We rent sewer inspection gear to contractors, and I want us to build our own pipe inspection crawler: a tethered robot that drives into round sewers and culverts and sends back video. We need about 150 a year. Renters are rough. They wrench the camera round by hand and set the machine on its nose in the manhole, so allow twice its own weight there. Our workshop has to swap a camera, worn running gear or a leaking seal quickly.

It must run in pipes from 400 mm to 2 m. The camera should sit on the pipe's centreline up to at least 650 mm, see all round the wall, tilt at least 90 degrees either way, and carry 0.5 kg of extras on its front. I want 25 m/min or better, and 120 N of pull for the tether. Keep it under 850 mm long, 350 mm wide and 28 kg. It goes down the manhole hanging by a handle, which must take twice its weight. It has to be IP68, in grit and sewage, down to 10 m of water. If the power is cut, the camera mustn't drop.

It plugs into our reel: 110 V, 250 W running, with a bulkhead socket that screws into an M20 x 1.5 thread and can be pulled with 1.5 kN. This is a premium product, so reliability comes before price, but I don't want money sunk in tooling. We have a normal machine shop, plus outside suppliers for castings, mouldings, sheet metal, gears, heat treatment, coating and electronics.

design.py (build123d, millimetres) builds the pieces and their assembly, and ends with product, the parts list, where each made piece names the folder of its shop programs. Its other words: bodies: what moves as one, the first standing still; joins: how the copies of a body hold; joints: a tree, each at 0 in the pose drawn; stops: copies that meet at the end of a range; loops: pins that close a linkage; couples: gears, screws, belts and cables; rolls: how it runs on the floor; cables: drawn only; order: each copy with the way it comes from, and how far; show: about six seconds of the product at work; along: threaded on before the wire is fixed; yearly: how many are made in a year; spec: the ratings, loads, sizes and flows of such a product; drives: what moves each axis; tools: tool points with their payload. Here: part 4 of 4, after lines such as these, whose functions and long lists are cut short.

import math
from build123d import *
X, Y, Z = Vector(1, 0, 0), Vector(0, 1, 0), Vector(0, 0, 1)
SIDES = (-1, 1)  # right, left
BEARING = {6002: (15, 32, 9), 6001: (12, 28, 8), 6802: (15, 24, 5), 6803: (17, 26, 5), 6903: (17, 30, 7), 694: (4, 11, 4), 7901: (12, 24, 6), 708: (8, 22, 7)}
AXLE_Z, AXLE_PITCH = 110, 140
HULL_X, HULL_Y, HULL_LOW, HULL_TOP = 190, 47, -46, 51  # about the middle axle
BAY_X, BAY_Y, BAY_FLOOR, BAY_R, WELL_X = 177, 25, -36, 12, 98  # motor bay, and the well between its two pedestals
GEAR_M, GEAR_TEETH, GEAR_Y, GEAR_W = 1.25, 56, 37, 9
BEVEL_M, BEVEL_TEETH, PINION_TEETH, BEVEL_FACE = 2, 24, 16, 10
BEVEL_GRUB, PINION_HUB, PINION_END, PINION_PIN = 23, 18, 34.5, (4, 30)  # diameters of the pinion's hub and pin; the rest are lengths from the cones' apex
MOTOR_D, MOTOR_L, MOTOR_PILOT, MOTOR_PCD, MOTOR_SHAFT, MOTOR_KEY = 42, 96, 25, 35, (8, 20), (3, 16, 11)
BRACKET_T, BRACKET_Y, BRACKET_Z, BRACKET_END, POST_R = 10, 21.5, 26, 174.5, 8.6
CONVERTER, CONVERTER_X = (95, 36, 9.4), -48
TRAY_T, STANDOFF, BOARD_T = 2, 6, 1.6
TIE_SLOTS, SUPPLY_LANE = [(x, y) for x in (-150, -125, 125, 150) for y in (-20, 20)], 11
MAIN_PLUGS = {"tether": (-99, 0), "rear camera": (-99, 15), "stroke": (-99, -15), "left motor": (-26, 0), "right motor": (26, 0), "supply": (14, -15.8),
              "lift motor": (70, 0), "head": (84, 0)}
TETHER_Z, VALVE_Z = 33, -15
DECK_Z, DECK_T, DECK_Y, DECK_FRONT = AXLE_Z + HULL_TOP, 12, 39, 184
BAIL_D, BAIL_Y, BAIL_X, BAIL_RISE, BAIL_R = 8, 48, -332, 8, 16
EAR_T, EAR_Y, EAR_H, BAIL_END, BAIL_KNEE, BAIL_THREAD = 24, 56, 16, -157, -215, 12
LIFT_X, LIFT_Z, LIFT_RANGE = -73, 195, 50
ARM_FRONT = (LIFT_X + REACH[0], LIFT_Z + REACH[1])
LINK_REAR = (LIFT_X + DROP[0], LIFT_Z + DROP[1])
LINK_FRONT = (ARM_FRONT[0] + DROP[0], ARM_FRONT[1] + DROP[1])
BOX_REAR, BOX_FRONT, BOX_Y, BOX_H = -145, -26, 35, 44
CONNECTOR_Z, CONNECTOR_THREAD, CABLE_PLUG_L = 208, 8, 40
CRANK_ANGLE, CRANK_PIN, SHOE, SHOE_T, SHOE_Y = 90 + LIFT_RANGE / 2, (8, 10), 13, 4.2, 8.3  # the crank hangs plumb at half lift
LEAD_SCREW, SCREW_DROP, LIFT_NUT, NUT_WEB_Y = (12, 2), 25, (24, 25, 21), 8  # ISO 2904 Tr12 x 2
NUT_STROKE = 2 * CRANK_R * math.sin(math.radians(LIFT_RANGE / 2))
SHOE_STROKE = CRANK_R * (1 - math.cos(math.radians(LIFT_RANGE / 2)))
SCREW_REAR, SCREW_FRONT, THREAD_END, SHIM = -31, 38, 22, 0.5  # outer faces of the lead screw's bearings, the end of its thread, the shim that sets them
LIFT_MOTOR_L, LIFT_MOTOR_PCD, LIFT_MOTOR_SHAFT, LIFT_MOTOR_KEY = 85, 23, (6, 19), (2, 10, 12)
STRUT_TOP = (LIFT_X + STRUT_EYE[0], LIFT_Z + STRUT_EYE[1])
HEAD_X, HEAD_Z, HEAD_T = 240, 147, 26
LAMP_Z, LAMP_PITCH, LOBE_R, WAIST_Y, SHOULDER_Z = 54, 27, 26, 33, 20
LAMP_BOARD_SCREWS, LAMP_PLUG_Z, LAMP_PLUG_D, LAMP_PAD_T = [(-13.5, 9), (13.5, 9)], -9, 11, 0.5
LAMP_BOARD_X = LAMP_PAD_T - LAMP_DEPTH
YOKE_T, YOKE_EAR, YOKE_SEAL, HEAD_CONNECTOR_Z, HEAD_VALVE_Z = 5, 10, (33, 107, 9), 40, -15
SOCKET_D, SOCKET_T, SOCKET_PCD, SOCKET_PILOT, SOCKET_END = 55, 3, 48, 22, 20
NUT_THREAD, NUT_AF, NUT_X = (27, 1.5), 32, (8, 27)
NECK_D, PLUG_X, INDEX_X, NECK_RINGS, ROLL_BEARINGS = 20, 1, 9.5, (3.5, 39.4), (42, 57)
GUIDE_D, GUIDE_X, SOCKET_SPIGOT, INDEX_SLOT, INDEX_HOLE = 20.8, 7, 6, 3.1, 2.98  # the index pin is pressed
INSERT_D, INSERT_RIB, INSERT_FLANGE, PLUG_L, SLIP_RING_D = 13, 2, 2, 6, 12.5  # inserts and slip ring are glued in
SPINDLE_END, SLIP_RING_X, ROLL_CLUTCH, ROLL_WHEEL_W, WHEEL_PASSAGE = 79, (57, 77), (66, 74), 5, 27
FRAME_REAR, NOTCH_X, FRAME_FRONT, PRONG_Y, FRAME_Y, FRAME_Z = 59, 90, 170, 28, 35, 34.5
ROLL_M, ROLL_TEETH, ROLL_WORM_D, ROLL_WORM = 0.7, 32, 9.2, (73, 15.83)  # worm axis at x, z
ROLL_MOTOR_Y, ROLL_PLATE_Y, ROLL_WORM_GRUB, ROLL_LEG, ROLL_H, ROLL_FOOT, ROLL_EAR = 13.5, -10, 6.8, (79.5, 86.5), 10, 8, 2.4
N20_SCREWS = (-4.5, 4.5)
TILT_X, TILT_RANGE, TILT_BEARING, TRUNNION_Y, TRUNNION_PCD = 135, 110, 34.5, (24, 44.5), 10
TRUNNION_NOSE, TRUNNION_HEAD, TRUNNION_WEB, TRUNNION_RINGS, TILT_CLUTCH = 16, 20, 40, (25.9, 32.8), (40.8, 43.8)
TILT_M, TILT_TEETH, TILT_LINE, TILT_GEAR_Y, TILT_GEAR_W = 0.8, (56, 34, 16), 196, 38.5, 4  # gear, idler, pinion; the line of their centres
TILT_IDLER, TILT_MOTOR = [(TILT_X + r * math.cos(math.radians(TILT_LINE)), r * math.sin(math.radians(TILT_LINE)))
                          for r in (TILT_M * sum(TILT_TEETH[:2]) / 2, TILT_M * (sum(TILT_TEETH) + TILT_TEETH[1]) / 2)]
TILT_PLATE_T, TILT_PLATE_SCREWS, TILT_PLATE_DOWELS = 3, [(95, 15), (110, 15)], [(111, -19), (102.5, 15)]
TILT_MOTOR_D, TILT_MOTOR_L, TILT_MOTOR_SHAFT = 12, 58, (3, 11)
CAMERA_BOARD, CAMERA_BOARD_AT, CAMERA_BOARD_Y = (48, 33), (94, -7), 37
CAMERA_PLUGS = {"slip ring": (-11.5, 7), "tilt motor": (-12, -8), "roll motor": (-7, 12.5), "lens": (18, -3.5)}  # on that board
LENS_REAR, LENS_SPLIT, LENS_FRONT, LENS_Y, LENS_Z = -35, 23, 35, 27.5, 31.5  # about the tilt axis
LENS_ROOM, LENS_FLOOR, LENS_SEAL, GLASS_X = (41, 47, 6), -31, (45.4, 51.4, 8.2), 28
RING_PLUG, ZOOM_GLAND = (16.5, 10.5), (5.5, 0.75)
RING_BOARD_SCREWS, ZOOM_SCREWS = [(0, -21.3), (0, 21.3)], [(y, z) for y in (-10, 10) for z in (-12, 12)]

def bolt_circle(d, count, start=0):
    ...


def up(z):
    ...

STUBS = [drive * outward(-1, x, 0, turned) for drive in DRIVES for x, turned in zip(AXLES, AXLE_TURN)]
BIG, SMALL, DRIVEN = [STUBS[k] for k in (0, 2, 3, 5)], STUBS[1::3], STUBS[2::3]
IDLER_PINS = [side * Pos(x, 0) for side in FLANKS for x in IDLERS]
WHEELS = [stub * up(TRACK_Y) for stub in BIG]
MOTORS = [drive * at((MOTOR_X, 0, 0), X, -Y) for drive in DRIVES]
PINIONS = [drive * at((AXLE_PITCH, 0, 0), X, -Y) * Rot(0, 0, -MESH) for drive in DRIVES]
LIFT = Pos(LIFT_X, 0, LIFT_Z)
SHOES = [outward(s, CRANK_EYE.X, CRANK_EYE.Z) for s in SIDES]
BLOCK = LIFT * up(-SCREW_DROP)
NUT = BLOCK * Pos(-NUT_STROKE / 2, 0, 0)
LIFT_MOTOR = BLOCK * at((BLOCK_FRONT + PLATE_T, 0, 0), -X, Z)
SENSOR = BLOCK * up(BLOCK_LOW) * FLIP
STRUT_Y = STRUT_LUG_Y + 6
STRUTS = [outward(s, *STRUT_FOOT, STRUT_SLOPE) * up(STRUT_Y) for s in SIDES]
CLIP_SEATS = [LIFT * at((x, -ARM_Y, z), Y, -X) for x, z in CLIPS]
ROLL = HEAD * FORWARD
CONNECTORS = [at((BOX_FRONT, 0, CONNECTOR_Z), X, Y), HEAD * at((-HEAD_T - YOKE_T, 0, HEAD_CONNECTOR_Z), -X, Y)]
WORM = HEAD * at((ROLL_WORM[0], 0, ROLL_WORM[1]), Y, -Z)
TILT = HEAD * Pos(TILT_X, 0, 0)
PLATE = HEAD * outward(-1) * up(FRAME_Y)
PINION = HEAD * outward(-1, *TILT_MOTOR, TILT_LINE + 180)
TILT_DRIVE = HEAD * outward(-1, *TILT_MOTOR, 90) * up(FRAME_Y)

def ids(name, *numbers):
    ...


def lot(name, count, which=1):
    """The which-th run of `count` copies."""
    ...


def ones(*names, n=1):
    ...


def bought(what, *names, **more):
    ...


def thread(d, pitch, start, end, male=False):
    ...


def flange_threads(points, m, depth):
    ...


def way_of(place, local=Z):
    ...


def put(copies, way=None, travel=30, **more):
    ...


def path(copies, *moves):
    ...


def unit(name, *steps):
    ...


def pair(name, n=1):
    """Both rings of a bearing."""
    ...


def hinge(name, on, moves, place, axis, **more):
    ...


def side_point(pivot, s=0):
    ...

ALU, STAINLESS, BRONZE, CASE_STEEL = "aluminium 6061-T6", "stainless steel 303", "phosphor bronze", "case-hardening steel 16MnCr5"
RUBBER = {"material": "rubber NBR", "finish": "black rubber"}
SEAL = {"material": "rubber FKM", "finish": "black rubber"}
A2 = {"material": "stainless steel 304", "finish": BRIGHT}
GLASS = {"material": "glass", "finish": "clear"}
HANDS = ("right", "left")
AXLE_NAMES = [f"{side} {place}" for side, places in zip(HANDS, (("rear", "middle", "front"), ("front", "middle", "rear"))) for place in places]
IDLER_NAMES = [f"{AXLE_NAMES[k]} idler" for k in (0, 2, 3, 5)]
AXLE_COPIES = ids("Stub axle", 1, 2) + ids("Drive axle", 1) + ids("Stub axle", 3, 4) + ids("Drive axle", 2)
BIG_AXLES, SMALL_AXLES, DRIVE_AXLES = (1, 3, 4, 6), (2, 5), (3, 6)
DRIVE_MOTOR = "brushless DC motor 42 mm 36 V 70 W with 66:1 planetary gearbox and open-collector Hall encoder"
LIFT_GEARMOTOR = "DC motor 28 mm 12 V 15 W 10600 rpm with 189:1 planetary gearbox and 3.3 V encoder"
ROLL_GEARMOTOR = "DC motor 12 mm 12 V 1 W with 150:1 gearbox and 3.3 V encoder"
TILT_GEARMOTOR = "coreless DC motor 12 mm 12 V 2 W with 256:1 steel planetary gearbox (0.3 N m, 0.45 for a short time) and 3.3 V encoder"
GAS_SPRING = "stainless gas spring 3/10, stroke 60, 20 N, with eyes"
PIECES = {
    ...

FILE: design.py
    **bought("NBR O-ring, 2 mm cord, for the gear room", "Cover seal", **RUBBER), **bought("NBR O-ring 255 x 2", "Deck seal", **RUBBER), **bought("NBR O-ring 192 x 2", "Lift housing seal", **RUBBER),
    **bought("NBR O-ring 82 x 1.5", "Yoke seal", **RUBBER), **bought("NBR O-ring 67 x 1.5", "Lamp seal", **RUBBER),
    **bought("NBR O-ring 94 x 1.5", "Cheek seal", **RUBBER), **bought("NBR O-ring 56 x 1.5", "Lens seal", **RUBBER),
    **bought("twin-lip shaft seal FKM DC 22 x 32 x 7", "Axle seal", **SEAL), **bought("shaft seal FKM 16 x 24 x 4", "Lift shaft seal", **SEAL), **bought("shaft seal FKM 20 x 26 x 4", "Roll seal", **SEAL),
    **bought("shaft seal FKM 17 x 23 x 3", "Tilt seal", **SEAL), **bought("slit rubber grommet sleeve 6 x 4 x 15", "Wire sleeve", **RUBBER),
    **bought("pneumatic tyre 2.50-4 with inner tube", "Tyre", material="rubber NR", finish="#26272b rubber", grams=850),
    **bought("bent tube valve TR87 with cap", "Tyre valve", material="rubber EPDM", finish="black plastic", grams=10),
    **bought("case-hardened bevel gear, 58 HRC, module 2, 24 teeth, 1.5:1", "Bevel wheel", material=CASE_STEEL, finish="blackened steel", threads=[thread(4, 0.7, (0, -12.5, BEVEL_GRUB), (0, -7.2, BEVEL_GRUB))]),
    **bought("case-hardened bevel gear, 58 HRC, module 2, 16 teeth, 1.5:1", "Bevel pinion", material=CASE_STEEL, finish="blackened steel"),
    **bought(DRIVE_MOTOR, "Drive motor", material="steel", finish="steel", grams=680, threads=flange_threads(bolt_circle(MOTOR_PCD, 4, 45), 4, 7)),
    **bought(DRIVE_MOTOR, "Drive motor shaft", material="steel", finish="steel", grams=11),
    **bought(LIFT_GEARMOTOR, "Lift motor", material="steel", finish="steel", grams=240, threads=flange_threads(bolt_circle(LIFT_MOTOR_PCD, 4, 45), 2.5, 7)),
    **bought(LIFT_GEARMOTOR, "Lift motor shaft", material="steel", finish="steel", grams=6),
    **bought(ROLL_GEARMOTOR, "Roll motor", material="steel", finish="steel", grams=13, threads=flange_threads([(x, 0) for x in N20_SCREWS], 1.6, 3)),
    **bought(ROLL_GEARMOTOR, "Roll motor shaft", material="steel", finish="steel", grams=1),
    **bought(TILT_GEARMOTOR, "Tilt motor", material="steel", finish="steel", grams=34, threads=flange_threads([(x, 0) for x in N20_SCREWS], 1.6, 4)),
    **bought(TILT_GEARMOTOR, "Tilt motor shaft", material="steel", finish="steel", grams=1),
    **bought(GAS_SPRING, "Gas spring tube", **A2, grams=35), **bought(GAS_SPRING, "Gas spring rod", **A2, grams=8),
    **bought("tether bulkhead socket, 2 ways of 13 A and 8 of 2 A, 250 V, IP68, M20 x 1.5, 1.5 kN", "Tether socket", **A2, grams=75, threads=[thread(20, 1.5, (0, 0, 0), (0, 0, -12), male=True)]),
    **bought("isolated DC/DC converter, 66 to 160 V in, 36 V 500 W out, fused and current limited", "Converter", material=ALU, finish="aluminium", grams=160),
    **bought("nitrogen fill valve M8 x 1 with seal and cap", "Fill valve", material="brass C360", finish="nickel", threads=[thread(8, 1, (0, 0, 0), (0, 0, -8), male=True)]),
    **bought("flush nitrogen fill valve M8 x 1 with seal and screw cap", "Fill plug", "Head valve", **A2, threads=[thread(8, 1, (0, 0, 0), (0, 0, -7), male=True)]),
    **bought("bulkhead connector M12, 8 ways of 2 A, IP68, with plugged tails", "Head connector", **A2, grams=14,
             threads=[thread(12, 1.5, (0, 0, 0), (0, 0, -CONNECTOR_THREAD), male=True), thread(12, 1, (0, 0, 4), (0, 0, 13.5), male=True)]),
    **bought("moulded plug M12 of a PUR drag-chain cordset, 0.3 m between its plugs, 8 ways of 2 A, IP68", "Head cable plug", material="PA6", finish="black plastic", grams=14, threads=[thread(12, 1, (0, 0, 5), (0, 0, 13.5))]),
    **bought("self-adhesive ultra-soft thermal gap pad 20 x 16 x 4.5, 3 W/mK", "Gap pad", material="silicone", finish="grey rubber", grams=4),
    **bought("P-clip for 5 mm cable", "Cable clip", material="PA6", finish="black plastic"),
    **bought("rear camera module 14 mm, 12 V 1.5 W, with lamps", "Rear camera", material="ABS", finish="black plastic", grams=12),
    **bought("sapphire window 18 x 2", "Rear glass", **GLASS), **bought("sapphire window 38 x 3", "Lens glass", **GLASS), **bought("glass window 8 x 2", "Port glass", **GLASS),
    **bought("absolute magnetic position sensor, 25 mm, 3.3 V", "Stroke sensor", material="PA6", finish="black plastic", grams=3),
    **bought("MAGNET 6x3", "Stroke magnet"), **bought("ring magnet 32 x 20 x 4, diametral", "Tilt magnet", material="steel", finish="nickel"),
    **bought("LED reflector 20 mm, 30 degrees", "Reflector", material="PC", finish="chrome", grams=1),
    **bought("contact insert, 8 sockets 3 A", "Socket insert", material="PBT-GF30", finish="black plastic"), **bought("contact insert, 8 pins 3 A", "Plug insert", material="PBT-GF30", finish="black plastic"),
    **bought("capsule slip ring 12.5 mm, 8 way 2 A", "Slip ring", material="PBT-GF30", finish="black plastic", grams=6),
    **bought("capsule slip ring 12.5 mm, 8 way 2 A", "Slip ring rotor", material="PBT-GF30", finish="black plastic", grams=2),
    **bought("block camera, 10x optical zoom, 1080p, 12 V 3 W", "Zoom module", material="PC", finish="#2b2e33 plastic", grams=80, threads=[thread(3, 0.5, (0, y, z), (5, y, z)) for y, z in ZOOM_SCREWS]),
}
PIECES["Camera socket"]["threads"] = [thread(*NUT_THREAD, (0, 0, 10), (0, 0, SOCKET_END), male=True)]
PIECES["Coupling nut"]["threads"] = [thread(*NUT_THREAD, (0, 0, NUT_X[0]), (0, 0, SOCKET_END + 0.5))]
PIECES["Lift screw"]["threads"] = [thread(*LEAD_SCREW, (0, 0, SCREW_REAR + BEARING[708][2]), (0, 0, THREAD_END), male=True)]
PIECES["Lift nut"]["threads"] = [thread(*LEAD_SCREW, *[(s * LIFT_NUT[0] / 2, 0, 0) for s in SIDES])]

BODIES = {"hull": ["Hull-1"]}
for n, name in enumerate(AXLE_NAMES, 1):
    BODIES[name] = [AXLE_COPIES[n - 1], *ones("Inner bearing bore ring", "Outer bearing bore ring", "Gear key", "Axle gear", "Seal sleeve", "Sleeve O-ring", "Wheel key", n=n)]
for k, n in enumerate(BIG_AXLES, 1):
    BODIES[AXLE_NAMES[n - 1]] += ones("Wheel hub", "Hub washer", "Hub nut", "Tyre", "Tyre valve", "Hub disc", n=k) + lot("Rim half", 2, k) + lot("Rim bolt", 4, k) + lot("Rim nut", 4, k) + lot("Disc screw", 3, k)
    BODIES[IDLER_NAMES[k - 1]] = ones("Idler gear", "Idler bearing", n=k)
for k, side in enumerate(HANDS, 1):
    BODIES[AXLE_NAMES[SMALL_AXLES[k - 1] - 1]] += ones("Small hub", "Small tyre", "Small wheel washer", "Small wheel nut", n=k)
    BODIES[AXLE_NAMES[DRIVE_AXLES[k - 1] - 1]] += ones("Bevel key", "Bevel wheel", "Bevel set screw", n=k)
    BODIES[f"{side} motor"] = ones("Drive motor shaft", "Pinion shaft", "Pinion bearing bore ring", "Bevel pinion", "Pinion pin", n=k)
    BODIES[f"{side} shoe"] = ids("Crank shoe", k)
    BODIES[f"{side} link"] = ids("Link", k) + ids("Pivot bush", k + 2, k + 4)
    BODIES[f"{side} strut"], BODIES[f"{side} strut rod"] = ids("Gas spring tube", k), ids("Gas spring rod", k)
BODIES |= {
    "arms": ones("Lift shaft", "Lift key", "Lift crank", "Lift spacer", "Right arm", "Left arm", "Bridge") + lot("Bridge screw", 4) + ids("Pivot sleeve", 9, 10) + ids("Pivot screw", 9, 10)
    + [c for name in ("Crank pin", "Lift bearing bore ring", "Shaft O-ring", "Arm key", "Clamp screw", "Shaft washer", "Shaft screw", "Cable clip", "Clip screw", "Pivot bush") for c in lot(name, 2)],
    "lift screw": ones("Lift screw", "Screw rear bearing bore ring", "Screw front bearing bore ring", "Lift motor shaft"),
    "lift nut": ones("Lift nut", "Stroke magnet"),
    "head": ones("Light head", "Yoke seal", "Head yoke", "Camera socket", "Socket O-ring", "Socket insert", "Roll spindle", "Coupling nut", "Plug insert", "Index pin",
                 "Slip ring", "Roll spacer", "Roll wheel", "Roll clutch ring", "Circlip", "Head valve") + ones("Head connector", "Head cable plug", n=2)
    + [c for name, count in (("Yoke screw", 6), ("Lamp pad", 2), ("Lamp board", 2), ("Lamp board screw", 4), ("Reflector", 6), ("Lamp seal", 2), ("Lamp window", 2), ("Lamp bezel", 2), ("Bezel screw", 12),
                             ("Socket screw", 6), ("Spindle O-ring", 2), ("Roll bearing bore ring", 2), ("Pivot sleeve", 4), ("Pivot screw", 4)) for c in lot(name, count)],
    "camera": ones("Camera frame", "Slip ring rotor", "Roll collar", "Roll seal", "Collar O-ring", "Roll bracket", "Roll motor", "Roll end plate", "Roll worm bearing", "Tilt plate", "Tilt motor",
                   "Idler stud", "Camera board", "Right cheek", "Left cheek", "Fill plug")
    + [c for name, count in (("Roll bearing", 2), ("Collar screw", 6), ("Roll bracket screw", 2), ("Roll motor screw", 2), ("End plate screw", 2), ("Tilt plate screw", 2), ("Tilt motor screw", 2),
                             ("Roll bracket dowel", 2), ("Tilt plate dowel", 2), ("Tilt bush", 2), ("Bush O-ring", 2), ("Tilt seal", 2),
                             ("Tilt bearing", 2), ("Board spacer", 3), ("Camera board screw", 3), ("Cheek seal", 2), ("Cheek screw", 16)) for c in lot(name, count)],
    "roll worm": ones("Roll worm", "Roll motor shaft", "Roll worm set screw", "Roll worm bearing bore ring"),
    "tilt pinion": ones("Tilt pinion", "Tilt motor shaft", "Tilt pinion set screw"),
    "tilt idler": ones("Tilt idler"),
    "lens": ones("Lens housing", "Zoom module", "Lens seal", "Lens bezel", "Glass O-ring", "Lens glass", "Ring board", "Tilt gear", "Tilt clutch ring", "Tilt magnet", "Wire sleeve")
    + [c for name, count in (("Trunnion", 2), ("Nose O-ring", 2), ("Trunnion O-ring", 2), ("Tilt bearing bore ring", 2), ("Trunnion screw", 6), ("Zoom screw O-ring", 4), ("Zoom screw", 4),
                             ("Port glass", 4), ("Ring board screw", 2), ("Lens screw", 4), ("Lens deep screw", 2)) for c in lot(name, count)],
}

# Where the sizes show no interference, the bought part's own tolerance gives it: journals are k5, keyseats P9, dowel holes H7, and seals are over size.
# Shoulders hold all these rings as well.
PRESSED = [
    *[(AXLE_COPIES[n - 1], c) for n in range(1, 7) for c in ones("Inner bearing bore ring", "Outer bearing bore ring", "Gear key", n=n)],
    *[(f"Bearing carrier-{n}", c) for n in range(1, 7) for c in ones("Outer bearing", "Axle seal", n=n)],
    *[("Hull-1", c) for c in lot("Inner bearing", 6) + lot("Cover dowel", 4) + lot("Bracket dowel", 4)],
    *[ones(a, b, n=n) for n in range(1, 5) for a, b in (("Idler gear", "Idler bearing"), ("Idler pin", "Idler bearing bore ring"))],
    *[(f"Rim half-{2 * n - 1}", f"Tyre valve-{n}") for n in range(1, 5)],  # the valve is vulcanised to the inner tube, whose pressure seats it in the rim
    *[ones(a, b, n=n) for n in (1, 2) for a, b in (("Drive axle", "Bevel key"), ("Shaft cap", "Lift shaft seal"), ("Trunnion", "Tilt bearing bore ring"),
                                                    ("Motor bracket", "Pinion bearing"), ("Motor bracket", "Needle bearing"), ("Pinion shaft", "Pinion bearing bore ring"),
                                                    ("Pinion shaft", "Pinion pin"), ("Tilt bush", "Tilt bearing"), ("Tilt bush", "Tilt seal"))],
    *[("Board tray-1", c) for c in lot("Standoff", 6)],
    *[("Lift shaft-1", c) for c in lot("Lift bearing bore ring", 2) + lot("Arm key", 2) + ones("Lift key")],
    ones("Screw block", "Screw rear bearing"), *[ones("Lift screw", f"Screw {end} bearing bore ring") for end in ("rear", "front")],
    *[("Lift crank-1", c) for c in lot("Crank pin", 2)], *[("Lift housing-1", c) for c in lot("Block dowel", 2)],
    *zip(ones("Right arm", "Left arm") + ids("Link", 1, 2, 1, 2), lot("Pivot bush", 6)),
    *[("Roll spindle-1", c) for c in lot("Roll bearing bore ring", 2) + ones("Index pin")],
    *[("Roll collar-1", c) for c in lot("Roll bearing", 2) + ones("Roll seal")],
    *[("Camera frame-1", c) for c in lot("Tilt bush", 2) + lot("Roll bracket dowel", 2) + lot("Tilt plate dowel", 2)],
    *[(c, "Roll clutch ring-1") for c in ones("Roll spindle", "Roll wheel")], *[(c, "Tilt clutch ring-1") for c in ones("Trunnion", "Tilt gear")],
    ["Trunnion-2", "Wire sleeve-1"],
]
JOINS = [
    *[[a, b, "press"] for a, b in PRESSED],
    *[[*ones("Small tyre", "Small hub", n=n), "overmould"] for n in (1, 2)],
    *[[arm, "Lift shaft-1", "clamp"] for arm in ones("Right arm", "Left arm")],
    *[[f"Reflector-{n + 1}", f"Lamp board-{n // 3 + 1}", "glue"] for n in range(6)],
    *[[c, "Board tray-1", "glue"] for c in lot("Gap pad", 3)], *[[c, "Light head-1", "glue"] for c in lot("Lamp pad", 2)],
    *[[c, "Lens bezel-1", "glue"] for c in lot("Port glass", 4) + ones("Lens glass")],
    ["Tilt magnet-1", "Trunnion-2", "glue"], [*ones("Roll end plate", "Roll worm bearing"), "glue"], [*ones("Roll worm", "Roll worm bearing bore ring"), "glue"],
    *[[*ones(a, b), "glue"] for a, b in (("Rear glass", "Rear bezel"), ("Stroke magnet", "Lift nut"), ("Socket insert", "Camera socket"), ("Plug insert", "Roll spindle"), ("Slip ring", "Roll spindle"))],
]

STRUT_WAY = way_of(STRUTS[0], X)
STRUT_STROKE = 55  # what is left of the 60 with the lift folded
JOINTS = [
    *[hinge(name, "hull", name, place * up(GEAR_Y), Y) for name, place in zip(AXLE_NAMES + IDLER_NAMES, STUBS + IDLER_PINS)],
    *[hinge(f"{side} motor", "hull", f"{side} motor", place, way_of(place)) for side, place in zip(HANDS, MOTORS)],
    hinge("lift", "hull", "arms", LIFT, -Y, range=[0, LIFT_RANGE]),
    hinge("lift screw", "hull", "lift screw", BLOCK, X),
    {"name": "lift nut", "type": "slide", "on": "hull", "moves": "lift nut", "at": list(NUT.position), "axis": list(X), "range": [0, NUT_STROKE]},
    *[{"name": f"{side} shoe", "type": "slide", "on": "lift nut", "moves": f"{side} shoe", "at": list((place * up(SHOE_Y)).position), "axis": list(-Z), "range": [0, SHOE_STROKE]}
      for side, place in zip(HANDS, SHOES)],
    hinge("head pivot", "arms", "head", side_point(ARM_FRONT), Y, range=[0, LIFT_RANGE]),
    *[hinge(f"{side} link", "hull", f"{side} link", side_point(LINK_REAR, s), -Y, range=[0, LIFT_RANGE]) for side, s in zip(HANDS, SIDES)],
    *[hinge(f"{side} strut", "hull", f"{side} strut", place, Y, range=[0, 15]) for side, place in zip(HANDS, STRUTS)],
    *[{"name": f"{side} strut rod", "type": "slide", "on": f"{side} strut", "moves": f"{side} strut rod", "at": list(place.position), "axis": STRUT_WAY, "range": [0, STRUT_STROKE]} for side, place in zip(HANDS, STRUTS)],
    hinge("camera roll", "head", "camera", ROLL * up(ROLL_BEARINGS[0]), X),
    hinge("roll worm", "camera", "roll worm", WORM, Y),
    hinge("tilt", "camera", "lens", TILT, -Y, range=[-TILT_RANGE, TILT_RANGE]),
    hinge("tilt idler", "camera", "tilt idler", PLATE * Pos(*TILT_IDLER, TILT_PLATE_T), -Y),
    hinge("tilt pinion", "camera", "tilt pinion", TILT_DRIVE, -Y),
]
STOPS = [{"joint": "lift nut", "at": end, "between": ones("Lift nut", "Screw block")} for end in (0, NUT_STROKE)]
LOOPS = [
    *[{"between": [f"{side} shoe", "arms"], "at": list((place * up(SHOE_Y + SHOE_T / 2)).position), "axis": list(Y)} for side, place in zip(HANDS, SHOES)],
    *[{"between": [f"{side} link", "head"], "at": list(side_point(LINK_FRONT, s).position), "axis": list(Y)} for side, s in zip(HANDS, SIDES)],
    *[{"between": [f"{side} strut rod", "arms"], "at": [STRUT_TOP[0], s * STRUT_Y, STRUT_TOP[1]], "axis": list(Y)} for side, s in zip(HANDS, SIDES)],
]


def couple(follows, drive, ratio, *between):
    return {"follows": follows, "drive": drive, "ratio": ratio, "between": list(between)}


COUPLES = [
    couple("lift screw", "lift nut", -360 / LEAD_SCREW[1], "Lift screw-1", "Lift nut-1"),
    couple("roll worm", "camera roll", -ROLL_TEETH, "Roll worm-1", "Roll wheel-1"),
    couple("tilt idler", "tilt", -TILT_TEETH[0] / TILT_TEETH[1], "Tilt idler-1", "Tilt gear-1"),
    couple("tilt pinion", "tilt idler", -TILT_TEETH[1] / TILT_TEETH[2], "Tilt pinion-1", "Tilt idler-1"),
]
for k, (side, s) in enumerate(zip(HANDS, SIDES)):
    train = [(AXLE_NAMES[3 * k + n // 2], f"Axle gear-{3 * k + n // 2 + 1}") if n % 2 == 0 else (IDLER_NAMES[2 * k + n // 2], f"Idler gear-{2 * k + n // 2 + 1}") for n in range(4, -1, -1)]
    COUPLES += [couple(f"{side} motor", train[0][0], -s * BEVEL_TEETH / PINION_TEETH, *ones("Bevel pinion", "Bevel wheel", n=k + 1))]
    COUPLES += [couple(b[0], a[0], -1, b[1], a[1]) for a, b in zip(train, train[1:])]

# ---------------------------------------------------------------- order of assembly
# Screws and set screws go in with medium threadlocker; gears, seals and the coupling's thread are greased. The hull, the light head and the camera are
# then filled with dry nitrogen to 0.5 bar, so that no seal has more than 0.5 bar across it down to 10 m; the tyres take 1 bar.
OUT = [Y * s for s in SIDES]
ORDER = [put(["Hull-1"]), put(["Converter-1"], Z, 90), put(lot("Converter screw", 2), Z, 90)]
for n, axle in enumerate(AXLE_COPIES, 1):
    out, radial, k = OUT[n > 3], way_of(STUBS[n - 1], X), n // 3
    ORDER += [unit(f"axle {n}", put([axle]), put(pair("Inner bearing", n), -out), put(ids("Gear key", n), radial, 10),
                   *[put(ids("Bevel key", k), radial, 10)] * (n in DRIVE_AXLES)), put([f"@axle {n}"], out, 45)]
for k, (out, motor) in enumerate(zip(OUT, MOTORS), 1):
    ahead = Vector(way_of(motor))
    ORDER += [
        path(ids("Bevel wheel", k), out * -17, Z * 80), put(ids("Bevel set screw", k), way_of(DRIVEN[k - 1], -Y), 6),
        unit(f"drive {k}", put(ids("Motor bracket", k)), put(ids("Needle bearing", k), ahead),
             unit(f"pinion shaft {k}", put(ids("Pinion shaft", k)), put(pair("Pinion bearing", k), ahead, 75)), put([f"@pinion shaft {k}"], -ahead, 75),
             put(ids("Bevel pinion", k), ahead), put(ids("Pinion pin", k), way_of(PINIONS[k - 1], -Y), 20),
             put(ones("Drive motor", "Drive motor shaft", n=k), -ahead), put(lot("Motor screw", 4, k), ahead, 20)),
        path([f"@drive {k}"], ahead * 2.3 - out * 3.4, Z * 80), put(lot("Bracket dowel", 2, k), Z, 85), put(lot("Bracket screw", 4, k), Z, 85),
    ]
for k, out in enumerate(OUT, 1):
    ORDER += [put(lot("Axle gear", 3, k), out, 65), *[put(pair("Outer bearing", n), out, 50) for n in range(3 * k - 2, 3 * k + 1)]]
    for n in (2 * k - 1, 2 * k):
        ORDER += [unit(f"idler {n}", put(ids("Idler gear", n)), put(pair("Idler bearing", n), out)), put([f"@idler {n}"], out)]
    ORDER += [put(ids("Cover seal", k), out, 60), put(lot("Cover dowel", 2, k), out), put(ids("Side cover", k), out, 60), put(lot("Cover screw", 12, k), out)]
    for n in range(3 * k - 2, 3 * k + 1):
        ORDER += [unit(f"carrier {n}", put(ids("Bearing carrier", n)), put(ids("Axle seal", n), out), put(ids("Carrier O-ring", n), -out, 10)), put([f"@carrier {n}"], out, 55), put(lot("Carrier screw", 3, n), out)]
    for n in (2 * k - 1, 2 * k):
        ORDER += [unit(f"pin {n}", put(ids("Idler pin", n)), put(ids("Carrier O-ring", 6 + n), -out)), put([f"@pin {n}"], out, 35), put(lot("Carrier screw", 3, 6 + n), out)]
ORDER += [
    unit("tray", put(["Board tray-1"]), put(lot("Standoff", 6), -Z, 10)), put(["@tray"], Z, 40), put(lot("Tray screw", 4), Z, 40), put(lot("Gap pad", 3), Z),
    put(["Main board-1"], Z), put(lot("Main board screw", 6), Z), put(ones("Tether socket", "Fill valve"), -X),

    unit("lift gearbox",
         put(["Lift housing-1"]), put(lot("Block dowel", 2), -Z),
         unit("crank", put(["Lift crank-1"]), *[step for k, out in enumerate(OUT, 1) for step in (put(ids("Crank pin", k), out, 15), path(ids("Crank shoe", k), out * -5, Z * -20))]),
         put(["@crank"], -Z, 50), unit("shaft", put(["Lift shaft-1"]), put(["Lift key-1"], X, 10)), put(["@shaft"], Y, 95), put(["Lift spacer-1"], -Y, 50),
         # Each bearing is pressed home by its inner ring, with a tube; O-ring and cap follow it, with tape over the arm's keyseat.
         *[step for k, out in enumerate(OUT, 1) for step in (
             unit(f"cap {k}", put(ids("Shaft cap", k)), put(ids("Lift shaft seal", k), out), put(ids("Cap O-ring", k), -out, 12)),
             put(pair("Lift bearing", k), out), put(ids("Shaft O-ring", k), out, 22), put([f"@cap {k}"], out), put(lot("Cap screw", 3, k), out))],
         unit("screw drive",
              put(["Screw block-1"]), put(pair("Screw rear bearing"), X, 75),
              unit("nut", put(["Lift nut-1"]), put(["Stroke magnet-1"], -Z, 10)), put(["@nut"], Z),
              unit("screw", put(["Lift screw-1"]), put(pair("Screw front bearing"), X)), put(["@screw"], X, 75),
              # The front bearing's depth under the block's face is measured, 0.3 to 0.95, and shims are chosen in steps of 0.05 to leave 0 to 0.05 of end play.
              put(["Bearing shim-1"], X, 10),
              unit("lift gearmotor", put(ones("Lift motor", "Lift motor shaft")), put(["Lift motor plate-1"], -X), put(lot("Lift motor screw", 4), -X)), put(["@lift gearmotor"], X),
              put(lot("Motor plate screw", 4), X, 12), put(["Stroke sensor-1"], -Z), put(lot("Sensor screw", 2), -Z)),
         put(["@screw drive"], -Z, 40), put(lot("Block screw", 4), -Z, 40),
         put(["Rear camera-1"], -X), unit("rear window", put(["Rear bezel-1"]), put(ones("Rear glass", "Rear O-ring"), X, 10)), put(["@rear window"], -X), put(lot("Rear bezel screw", 4), -X),
         put(["Head connector-1"], X, 12),
         unit("deck", put(["Deck-1"]), put(["Lift housing seal-1"], Z, 10)), put(["@deck"], -Z, 40), put(lot("Lift housing screw", 8), -Z)),
    put(["Deck seal-1"], Z), put(["@lift gearbox"], Z, 40), put(lot("Deck screw", 8), Z, 50),
    unit("light head",
         put(["Light head-1"]), put(lot("Lamp pad", 2), X), put(lot("Lamp board", 2), X), put(lot("Lamp board screw", 4), X), put(lot("Reflector", 6), X), put(lot("Lamp seal", 2), X), put(lot("Lamp window", 2), X),
         put(lot("Lamp bezel", 2), X), put(lot("Bezel screw", 12), X),
         unit("socket", put(["Camera socket-1"]), put(ones("Socket O-ring", "Socket insert"), -X)), put(["@socket"], X), put(lot("Socket screw", 6), X),
         # The connector is screwed into the loose yoke with its tails free. With the yoke held 40 off, they are plugged to both lamp boards and the socket insert; then it is closed.
         unit("yoke", put(["Head yoke-1"]), put(["Head connector-2", "Head valve-1"], -X)),
         put(["Yoke seal-1"], -X), put(["@yoke"], -X, 40), put(lot("Yoke screw", 6), -X, 45),
         *[put(ids("Pivot sleeve", k, k + 2), out) for k, out in enumerate(OUT, 1)]),
]
# The linkage is put together raised, with the gas springs at their full length; here it goes on folded
for k, (out, arm) in enumerate(zip(OUT, ones("Right arm", "Left arm")), 1):
    clips = [put(lot("Cable clip", 2), -out), put(lot("Clip screw", 2), -out)] if k == 1 else []
    ORDER += [
        put(ids("Arm key", k), X, 10), put(ids("Pivot sleeve", k + 4, k + 6), out),
        unit(f"arm {k}", put([arm]), put(ids("Pivot bush", k), out), put(ids("Pivot sleeve", k + 8), -out), put(ones("Gas spring tube", "Gas spring rod", n=k), -out), put(ids("Pivot screw", k + 8), -out), *clips),
        put([f"@arm {k}"], out), put(ids("Shaft washer", k), out), put(ids("Shaft screw", k) + ids("Pivot screw", k + 6), out), put(ids("Clamp screw", k), Z),
        *[put(["@light head"], -out, 100)] * (k == 1),
        unit(f"link {k}", put(ids("Link", k)), put(ids("Pivot bush", k + 2, k + 4), out)), put([f"@link {k}"], out), put(ids("Pivot screw", k, k + 2, k + 4), out),
    ]
ORDER += [
    put(["Head cable plug-1"], X, 12), put(["Head cable plug-2"], -X, 12), put(["Bridge-1"], Z), put(lot("Bridge screw", 4), Z),
    unit("camera head",
         put(["Camera frame-1"]), put(lot("Tilt plate dowel", 2), -Y),
         *[step for k, out in enumerate(OUT, 1) for step in (
             unit(f"bush {k}", put(ids("Tilt bush", k)), put(ones("Tilt seal", "Bush O-ring", n=k), -out, 12)), put([f"@bush {k}"], out))],
         unit("lens unit", put(["Lens housing-1"]), put(["Zoom module-1"], X, 60), put(lot("Zoom screw O-ring", 4), -X), put(lot("Zoom screw", 4), -X)),
         put(["@lens unit"], X, 80),
         *[step for k, out in enumerate(OUT, 1) for step in (
             unit(f"trunnion {k}", put(ids("Trunnion", k)), put(pair("Tilt bearing", k), -out), put(ids("Trunnion O-ring", k), -out, 14), put(ids("Nose O-ring", k), -out, 12)),
             put([f"@trunnion {k}"], out), put(lot("Trunnion screw", 3, k), out))],
         # Through the open front the lens lead's plugs, of 3 and 4 ways, go out by the left trunnion, one after the other; the slit sleeve follows them.
         put(["Wire sleeve-1"], Y), put(["Tilt magnet-1"], Y), put(["Lens seal-1"], X),
         unit("lens front", put(["Lens bezel-1"]), put(["Glass O-ring-1", *lot("Port glass", 4)], -X), put(["Lens glass-1"], -X), put(["Ring board-1"], -X), put(lot("Ring board screw", 2), -X)),
         put(["@lens front"], X), put(lot("Lens screw", 4) + lot("Lens deep screw", 2), X),
         unit("roll unit",
              put(["Roll spindle-1"]), put(["Index pin-1"], Z, 10), put(["Coupling nut-1"], X, 75), put(["Spindle O-ring-2"], X, 45),
              put(ones("Plug insert", "Spindle O-ring"), -X), put(ones("Slip ring", "Slip ring rotor"), X),
              unit("collar", put(["Roll collar-1"]), put(pair("Roll bearing", 1), X), put(["Roll seal-1"], -X), put(["Roll spacer-1"], X), put(pair("Roll bearing", 2), X)),
              put(["@collar"], X, 55), put(["Roll clutch ring-1"], X, 20), put(["Roll wheel-1"], X), put(["Circlip-1"], X, 10), put(["Collar O-ring-1"], X)),
         put(["@roll unit"], -X), put(lot("Collar screw", 6), -X, 70),
         unit("roll drive",
              put(["Roll bracket-1"]), put(ones("Roll motor", "Roll motor shaft"), Y, 15), put(lot("Roll motor screw", 2), -Y), put(["Roll worm-1"], -Y), put(["Roll worm set screw-1"], Z)),
         path(["@roll drive"], Z * 1.6, Y * 60), put(lot("Roll bracket dowel", 2), Y), put(lot("Roll bracket screw", 2), Y),
         unit("end plate", put(["Roll end plate-1"]), put(pair("Roll worm bearing"), Y)), put(["@end plate"], -Y), put(lot("End plate screw", 2), -Y, 35),
         unit("tilt drive",
              put(["Tilt plate-1"]), put(ones("Tilt motor", "Tilt motor shaft"), Y), put(lot("Tilt motor screw", 2), -Y), put(["Tilt pinion-1"], -Y), put(["Tilt pinion set screw-1"], way_of(PINION, -X), 12),
              put(["Tilt idler-1"], -Y), put(["Idler stud-1"], -Y)),
         put(["@tilt drive"], -Y, 70), put(lot("Tilt plate screw", 2), -Y), put(["Tilt clutch ring-1"], -Y, 10), put(["Tilt gear-1"], -Y),
         put(lot("Board spacer", 3), Y), put(["Camera board-1"], Y), put(lot("Camera board screw", 3), Y),
         *[step for k, (out, cheek) in enumerate(zip(OUT, ones("Right cheek", "Left cheek")), 1) for step in (put(ids("Cheek seal", k), out), put([cheek], out), put(lot("Cheek screw", 8, k), out))],
         put(["Fill plug-1"], X)),
    put(["@camera head"], X),
    put(["Bail-1"], -X, 40), put(lot("Bail nut", 2), X, 12), *[put(ids("Bail set screw", k), out, 8) for k, out in enumerate(OUT, 1)],
    *[put(lot(name, 3, k), out, 45) for k, out in enumerate(OUT, 1) for name in ("Sleeve O-ring", "Seal sleeve")],
    *[put(ids("Wheel key", n), way_of(stub, X), 8) for n, stub in enumerate(STUBS, 1)],
]
for k, out in enumerate(OUT, 1):
    ORDER += [unit(f"small wheel {k}", put(ids("Small hub", k)), put(ids("Small tyre", k), out)), put([f"@small wheel {k}"], out, 45), put(ids("Small wheel washer", k), out), put(ids("Small wheel nut", k), out)]
# The outer rim half is tilted over the valve, which comes with the tube; here the valve follows it
for k, wheel in enumerate(WHEELS, 1):
    out = OUT[k > 2]
    ORDER += [
        put(ids("Wheel hub", k), out, 40), put(ids("Hub washer", k), out, 40), put(ids("Hub nut", k), out, 40),
        unit(f"wheel {k}", put(ids("Tyre", k)), put(ids("Rim half", 2 * k - 1), out, 40), put(ids("Rim half", 2 * k), -out, 40), path(ids("Tyre valve", k), Vector(way_of(wheel, -X)) * 8, out * 30),
             put(lot("Rim bolt", 4, k), out, 45), put(lot("Rim nut", 4, k), -out, 35)),
        put([f"@wheel {k}"], out, 45), put(ids("Hub disc", k), out, 35), put(lot("Disc screw", 3, k), out, 45),
    ]

# ---------------------------------------------------------------- cables
def run(body, d, *corners):
    """Points of a cable on one body: straight runs, and bends of over three diameters."""
    corners = [Vector(c) for c in corners]
    ways = [(b - a).normalized() for a, b in zip(corners, corners[1:])]
    points = [(corners[0], ways[0])]
    for corner, before, after in zip(corners[1:], ways, ways[1:]):
        tangent = 3.1 * d * math.tan(math.radians(before.get_angle(after)) / 2)
        points += [(corner - before * tangent, before), (corner + after * tangent, after)]
    return [[body, list(point), list(way)] for point, way in (*points, (corners[-1], ways[-1]))]


def cable(d, *runs):
    return {"d": d, "finish": "black rubber", "through": [point for body, *corners in runs for point in run(body, d, *corners)]}


def plug(name, rise=3):
    return Vector(*MAIN_PLUGS[name], AXLE_Z + BRACKET_Z + STANDOFF + BOARD_T + rise)


def in_head(*points):
    return [Vector(HEAD_X + x, y, HEAD_Z + z) for x, y, z in points]


def camera_plug(name, y):
    return CAMERA_BOARD_AT[0] + CAMERA_PLUGS[name][0], y, CAMERA_BOARD_AT[1] + CAMERA_PLUGS[name][1]


CLIP_EYES = [(seat * Pos(0, -7, 3.8)).position for seat in CLIP_SEATS]
TAIL_X, CONVERTER_TOP, UNDER_BOARD = CONNECTOR_THREAD - HEAD_T - YOKE_T, AXLE_Z + BAY_FLOOR + CONVERTER[2], AXLE_Z + BRACKET_Z + (TRAY_T + STANDOFF) / 2
TETHER_TAIL, CABLE_ENDS = Vector(12 - HULL_X, 0, AXLE_Z + TETHER_Z), [(connector * up(CABLE_PLUG_L)).position for connector in CONNECTORS]
LOOP_X, LOOP_Y = (55.5, 89), [CLIP_EYES[0].Y + lane * 31.2 for lane in (2, 1, 0)]  # the turns and lanes of the head cable's slack
CABLE_LOOP = [(17, 0), (27, 0), (41.5, LOOP_Y[0]), (LOOP_X[1], LOOP_Y[0]), (LOOP_X[1], LOOP_Y[1]), (LOOP_X[0], LOOP_Y[1]), (LOOP_X[0], LOOP_Y[2])]
SENSOR_LEAD, OVER_MOTOR = (SENSOR * Pos(0, 6, 2)).position, 189
ROLL_PLUG, OVER_FOOT = Vector(camera_plug("roll motor", 42.5)), FRAME_Y + ROLL_FOOT + 2.5

# Rails: 110 V, 2.2 A (4.7 A peak) by the tether, from a reel that isolates it from the mains and watches its insulation. On 120 m of 1.5 mm2 cores 97 V or more
# arrive, so the reel holds a fixed voltage. A pair with a keyed plug leads it under the board to the converter, which is isolated, fused and current limited.
# The stop button on the reel cuts it, and with it every drive; lead screw and worm then hold lift and roll, and gearing and seals the tilt.
# 36 V, 5.8 A (11 A peak) from the converter by two 1 mm2 wires to the main board's XT30 inlet (15 A) and clamp diode. The board makes 12 V, 3.2 A and 3.3 V, 0.1 A from it.
# It loses 7 W, through three gap pads into the tray and into the gas, and runs at about 60 C in a hull at 40; its fuses are sized for 70.
# The tether's CAN pair, two video pairs and a signal ground of their own, which carries no supply current, come to the board by a 7-core tail.
# Drive motors: 36 V, 2.6 A (held to 2.3 A on long runs, limited to 4.9 A) each, from a three-phase bridge of the main board with its own shunt; one 8-core lead each, with the Hall encoder.
# Shorted phases brake: the controller shorts them whenever the rail passes 40 V, and a relay for each motor on the main board when the power is cut.
# Lift motor: 12 V, 0.85 A (limited to 1.2 A) from the main board's H-bridge; one 6-core lead, with its encoder on 3.3 V. Stroke sensor: 3.3 V, by a 3-core lead to an analogue input.
# Rear camera: 12 V, 0.15 A behind a 0.35 A resettable fuse, and its video pair, by a 4-core lead. Pressure and tilt sensors are on the main board.
# Head cable, a moulded 8-core cordset between two bulkhead connectors: 12 V (2.6 A resettable fuse) and the dimmed return of the two lamp boards (1.3 A), 12 V (2 A resettable fuse)
# and ground for the camera (0.9 A), the CAN pair and the video pair. The connectors' tails end in plugs of 2 and 4 ways, which pass their M12 holes.
# It goes on by the coupling and the slip ring to the camera board, whose two H-bridges drive the roll and tilt motors (12 V, limited to 0.5 and 0.36 A,
# each by a pair, with its encoder's four wires in the same plug), and by 7 cores through the left trunnion to the zoom module and the ring of lamps, which share the 12 V core (0.35 A).
# Both axes know their angle at power-up and after a clutch has slipped: the roll by the two boards' gravity sensors, the tilt by the camera board's magnetic sensor beside the ring magnet on the left trunnion.
# The four leads from the deck have 100 mm to spare, tied down on the tray, so that it lifts off with the whole lift; the tails in the light head have 50, folded in its
# wiring room, so that they are plugged before the yoke is closed. All are drawn short
CABLES = [
    cable(3.5, ("hull", TETHER_TAIL + Z * 2, TETHER_TAIL + Vector(30, 0, 2), plug("tether", 2.4))),
    cable(3, ("hull", TETHER_TAIL + Y * 4, TETHER_TAIL + Vector(25, 4, 0), (-125, SUPPLY_LANE, UNDER_BOARD), (-3, SUPPLY_LANE, UNDER_BOARD), (-3, SUPPLY_LANE, CONVERTER_TOP))),
    *[cable(2.2, ("hull", (-2.5, s * 1.5, CONVERTER_TOP), (-2.5, s * 1.5, plug("supply", 7.5).Z), plug("supply", 7.5) + Vector(-12, s * 2.5, 0), plug("supply", 3.5) + Y * s * 2.5,
                  plug("supply", 3.5) + Vector(10, s * 2.5, 0))) for s in SIDES],
    *[cable(3.6, ("hull", (s * 12, 0, AXLE_Z + MOTOR_D / 2 - 3), (s * 12, 0, plug(name, 4).Z), plug(name, 4))) for s, name in zip(SIDES, ("left motor", "right motor"))],
    cable(3, ("hull", (LIFT_MOTOR * up(-LIFT_MOTOR_L)).position, (MAIN_PLUGS["lift motor"][0], 0, LIFT_Z - SCREW_DROP), plug("lift motor", 7))),
    cable(2.4, ("hull", (BOX_REAR + 22, 0, LIFT_Z), (-115.4, 0, LIFT_Z), (-115.4, 0, 162), plug("rear camera", 2.4) - X * 16.4, plug("rear camera", 2.4))),
    cable(1.4, ("hull", SENSOR_LEAD, SENSOR_LEAD - Y * 4.5, SENSOR_LEAD + Vector(-39, -4.5, 0), plug("stroke", 2.4) - X * 13, plug("stroke", 2.4))),
    cable(3, ("hull", (BOX_FRONT - CONNECTOR_THREAD, 0, CONNECTOR_Z), (-45, 0, CONNECTOR_Z), (-45, 0, OVER_MOTOR), (MAIN_PLUGS["head"][0], 0, OVER_MOTOR), plug("head", 6))),
    # The head cable's 300 are shared out by its two clips: 185 lie in an S under the bridge, where full lift takes 133, and 77 in front, where it takes 70.
    cable(5, ("hull", CABLE_ENDS[0], CABLE_ENDS[0] + X * 2),
          ("arms", *[(x, y, CONNECTOR_Z) for x, y in CABLE_LOOP], CLIP_EYES[1] + X * 33, CABLE_ENDS[1] - X * 25, CABLE_ENDS[1] - X * 4),
          ("head", CABLE_ENDS[1] - X * 2, CABLE_ENDS[1])),
    cable(2.4, ("head", *in_head((TAIL_X, 0, HEAD_CONNECTOR_Z), (-19, 0, 30), (-19, 0, 0), (-SOCKET_SPIGOT - 4, 0, 0)))),
    *[cable(1.4, ("head", *in_head((TAIL_X, s, HEAD_CONNECTOR_Z), *detour, (-23, 0, s * (LAMP_Z + LAMP_PLUG_Z)), (LAMP_BOARD_X - 3, 0, s * (LAMP_Z + LAMP_PLUG_Z)))))
      for s, detour in zip(SIDES, ([(-23, -6, 25), (-23, -6, -25)], []))],
    cable(3, ("head", *in_head((PLUG_X + PLUG_L, 0, 0), (SLIP_RING_X[0], 0, 0)))),
    *[cable(1.6, ("camera", *[p + Z * s for p in in_head((SPINDLE_END, 0, 0), (85.5, 0, 0), (85.5, 16, 0), camera_plug("slip ring", 26), camera_plug("slip ring", FRAME_Y - 2))])) for s in SIDES],
    *[cable(1.4, ("camera", *[p + X * s for p in in_head((TILT_MOTOR[0], TILT_MOTOR_L - FRAME_Y, TILT_MOTOR[1]), camera_plug("tilt motor", FRAME_Y - 2))])) for s in SIDES],
    *[cable(1.4, ("camera", *in_head((ROLL_WORM[0] + 4, OVER_FOOT - 2, ROLL_WORM[1] + s), (ROLL_PLUG.X + s, OVER_FOOT, ROLL_WORM[1] + s), ROLL_PLUG + X * s))) for s in SIDES],
    cable(1.4, ("camera", *in_head(camera_plug("lens", 41), camera_plug("lens", 45.7), (TILT_X, 45.7, 0), (TILT_X, TRUNNION_WEB, 0))), ("lens", *in_head((TILT_X, 22, 0), (TILT_X, 16, 0)))),
    cable(1.2, ("lens", *in_head((TILT_X + 2, 16, 0), (TILT_X + 8, 18.2, 0), (TILT_X + 17, 18.2, RING_PLUG[1]), (TILT_X + GLASS_X - BOARD_T - 3, 18.2, RING_PLUG[1])))),
]

product = {
    "name": "Pipe inspection crawler",
    "yearly": 150,
    "pieces": PIECES,
    "bodies": BODIES,
    "joins": JOINS,
    "joints": JOINTS,
    "stops": STOPS,
    "loops": LOOPS,
    "couples": COUPLES,
    "rolls": {"along": list(X), "wheels": [[AXLE_NAMES[n - 1], f"Tyre-{k}"] for k, n in enumerate(BIG_AXLES, 1)]},
    "drives": [
        # 0.15 N m x 66 x 0.72 x 1.5 x 0.95 at the axle; 45.5 rpm is 31.5 m/min.
        # The bevel teeth carry 530 N rated and 1060 N at the peak: with a load factor of 2, 950 and 1340 MPa on the flanks (they bear 1500) and 220 and 440 at the roots (600, reversing).
        *[{"joint": AXLE_NAMES[n - 1], "by": ones("Drive motor", "Drive motor shaft", n=k), "rated": 10, "peak": 20, "speed": 273} for k, n in enumerate(DRIVE_AXLES, 1)],
        # The gearbox's 0.8 N m gives 700 N at the nut (efficiency 0.28), on an arm of 23.6 or more; at the 1.2 A limit the thread bears 2.5 MPa and the shoes 10.
        # The gas springs give 1.3 N m folded and 3 raised, against the head's own 8 and 5, so the nut always bears on the same flanks.
        {"joint": "lift", "by": ones("Lift motor", "Lift motor shaft"), "rated": 16, "peak": 24, "speed": 4.2},
        # At a quarter of its stall torque: 0.044 N m x 32 x 0.4. The clutch ring slips at 1.5 N m.
        {"joint": "camera roll", "by": ones("Roll motor", "Roll motor shaft"), "rated": 0.55, "peak": 1.4, "speed": 30},
        # 0.25 N m x 56 / 16 x 0.9, and 1.4 N m at the 0.36 A limit. Two O-rings and two lips drag 0.23 N m, and 0.52 after standing; the payload adds up to 0.25, with its centre 15 mm ahead of the lens front.
        # So it takes up to 0.48 N m to run and 0.77 to break out, and the clutch ring slips between 0.9 and 1.3.
        {"joint": "tilt", "by": ones("Tilt motor", "Tilt motor shaft"), "rated": 0.78, "peak": 1.1, "speed": 30},
    ],
    "tools": [{"on": "Lens bezel-1", "at": [HEAD_X + TILT_X + LENS_FRONT, 0, HEAD_Z], "payload_kg": 0.5}],
    "cables": CABLES,
    "order": ORDER,
    "show": [
        {"move": {"roll": 400}, "seconds": 1.5},
        {"light": True, "seconds": 0.3},
        {"move": {"lift": LIFT_RANGE}, "seconds": 1.5},
        {"move": {"tilt": 90}, "seconds": 0.8},
        {"move": {"camera roll": 360}, "seconds": 1.6},
        {"move": {"tilt": 0, "lift": 0}, "seconds": 1.2},
    ],
    "spec": {"grams": 24000, "volts": 110, "watts": 250, "ip": 68,
             # The tether's rating, and twice the weight as it is lowered on the bail.
             "loads": [{"on": "Tether socket-1", "newtons": 1500, "way": list(-X), "at": [-HULL_X - 24, 0, AXLE_Z + TETHER_Z]},
                       {"on": "Bail-1", "newtons": 470, "way": list(-X), "at": [BAIL_X, 0, DECK_Z + EAR_H / 2 + BAIL_RISE]}]},
}
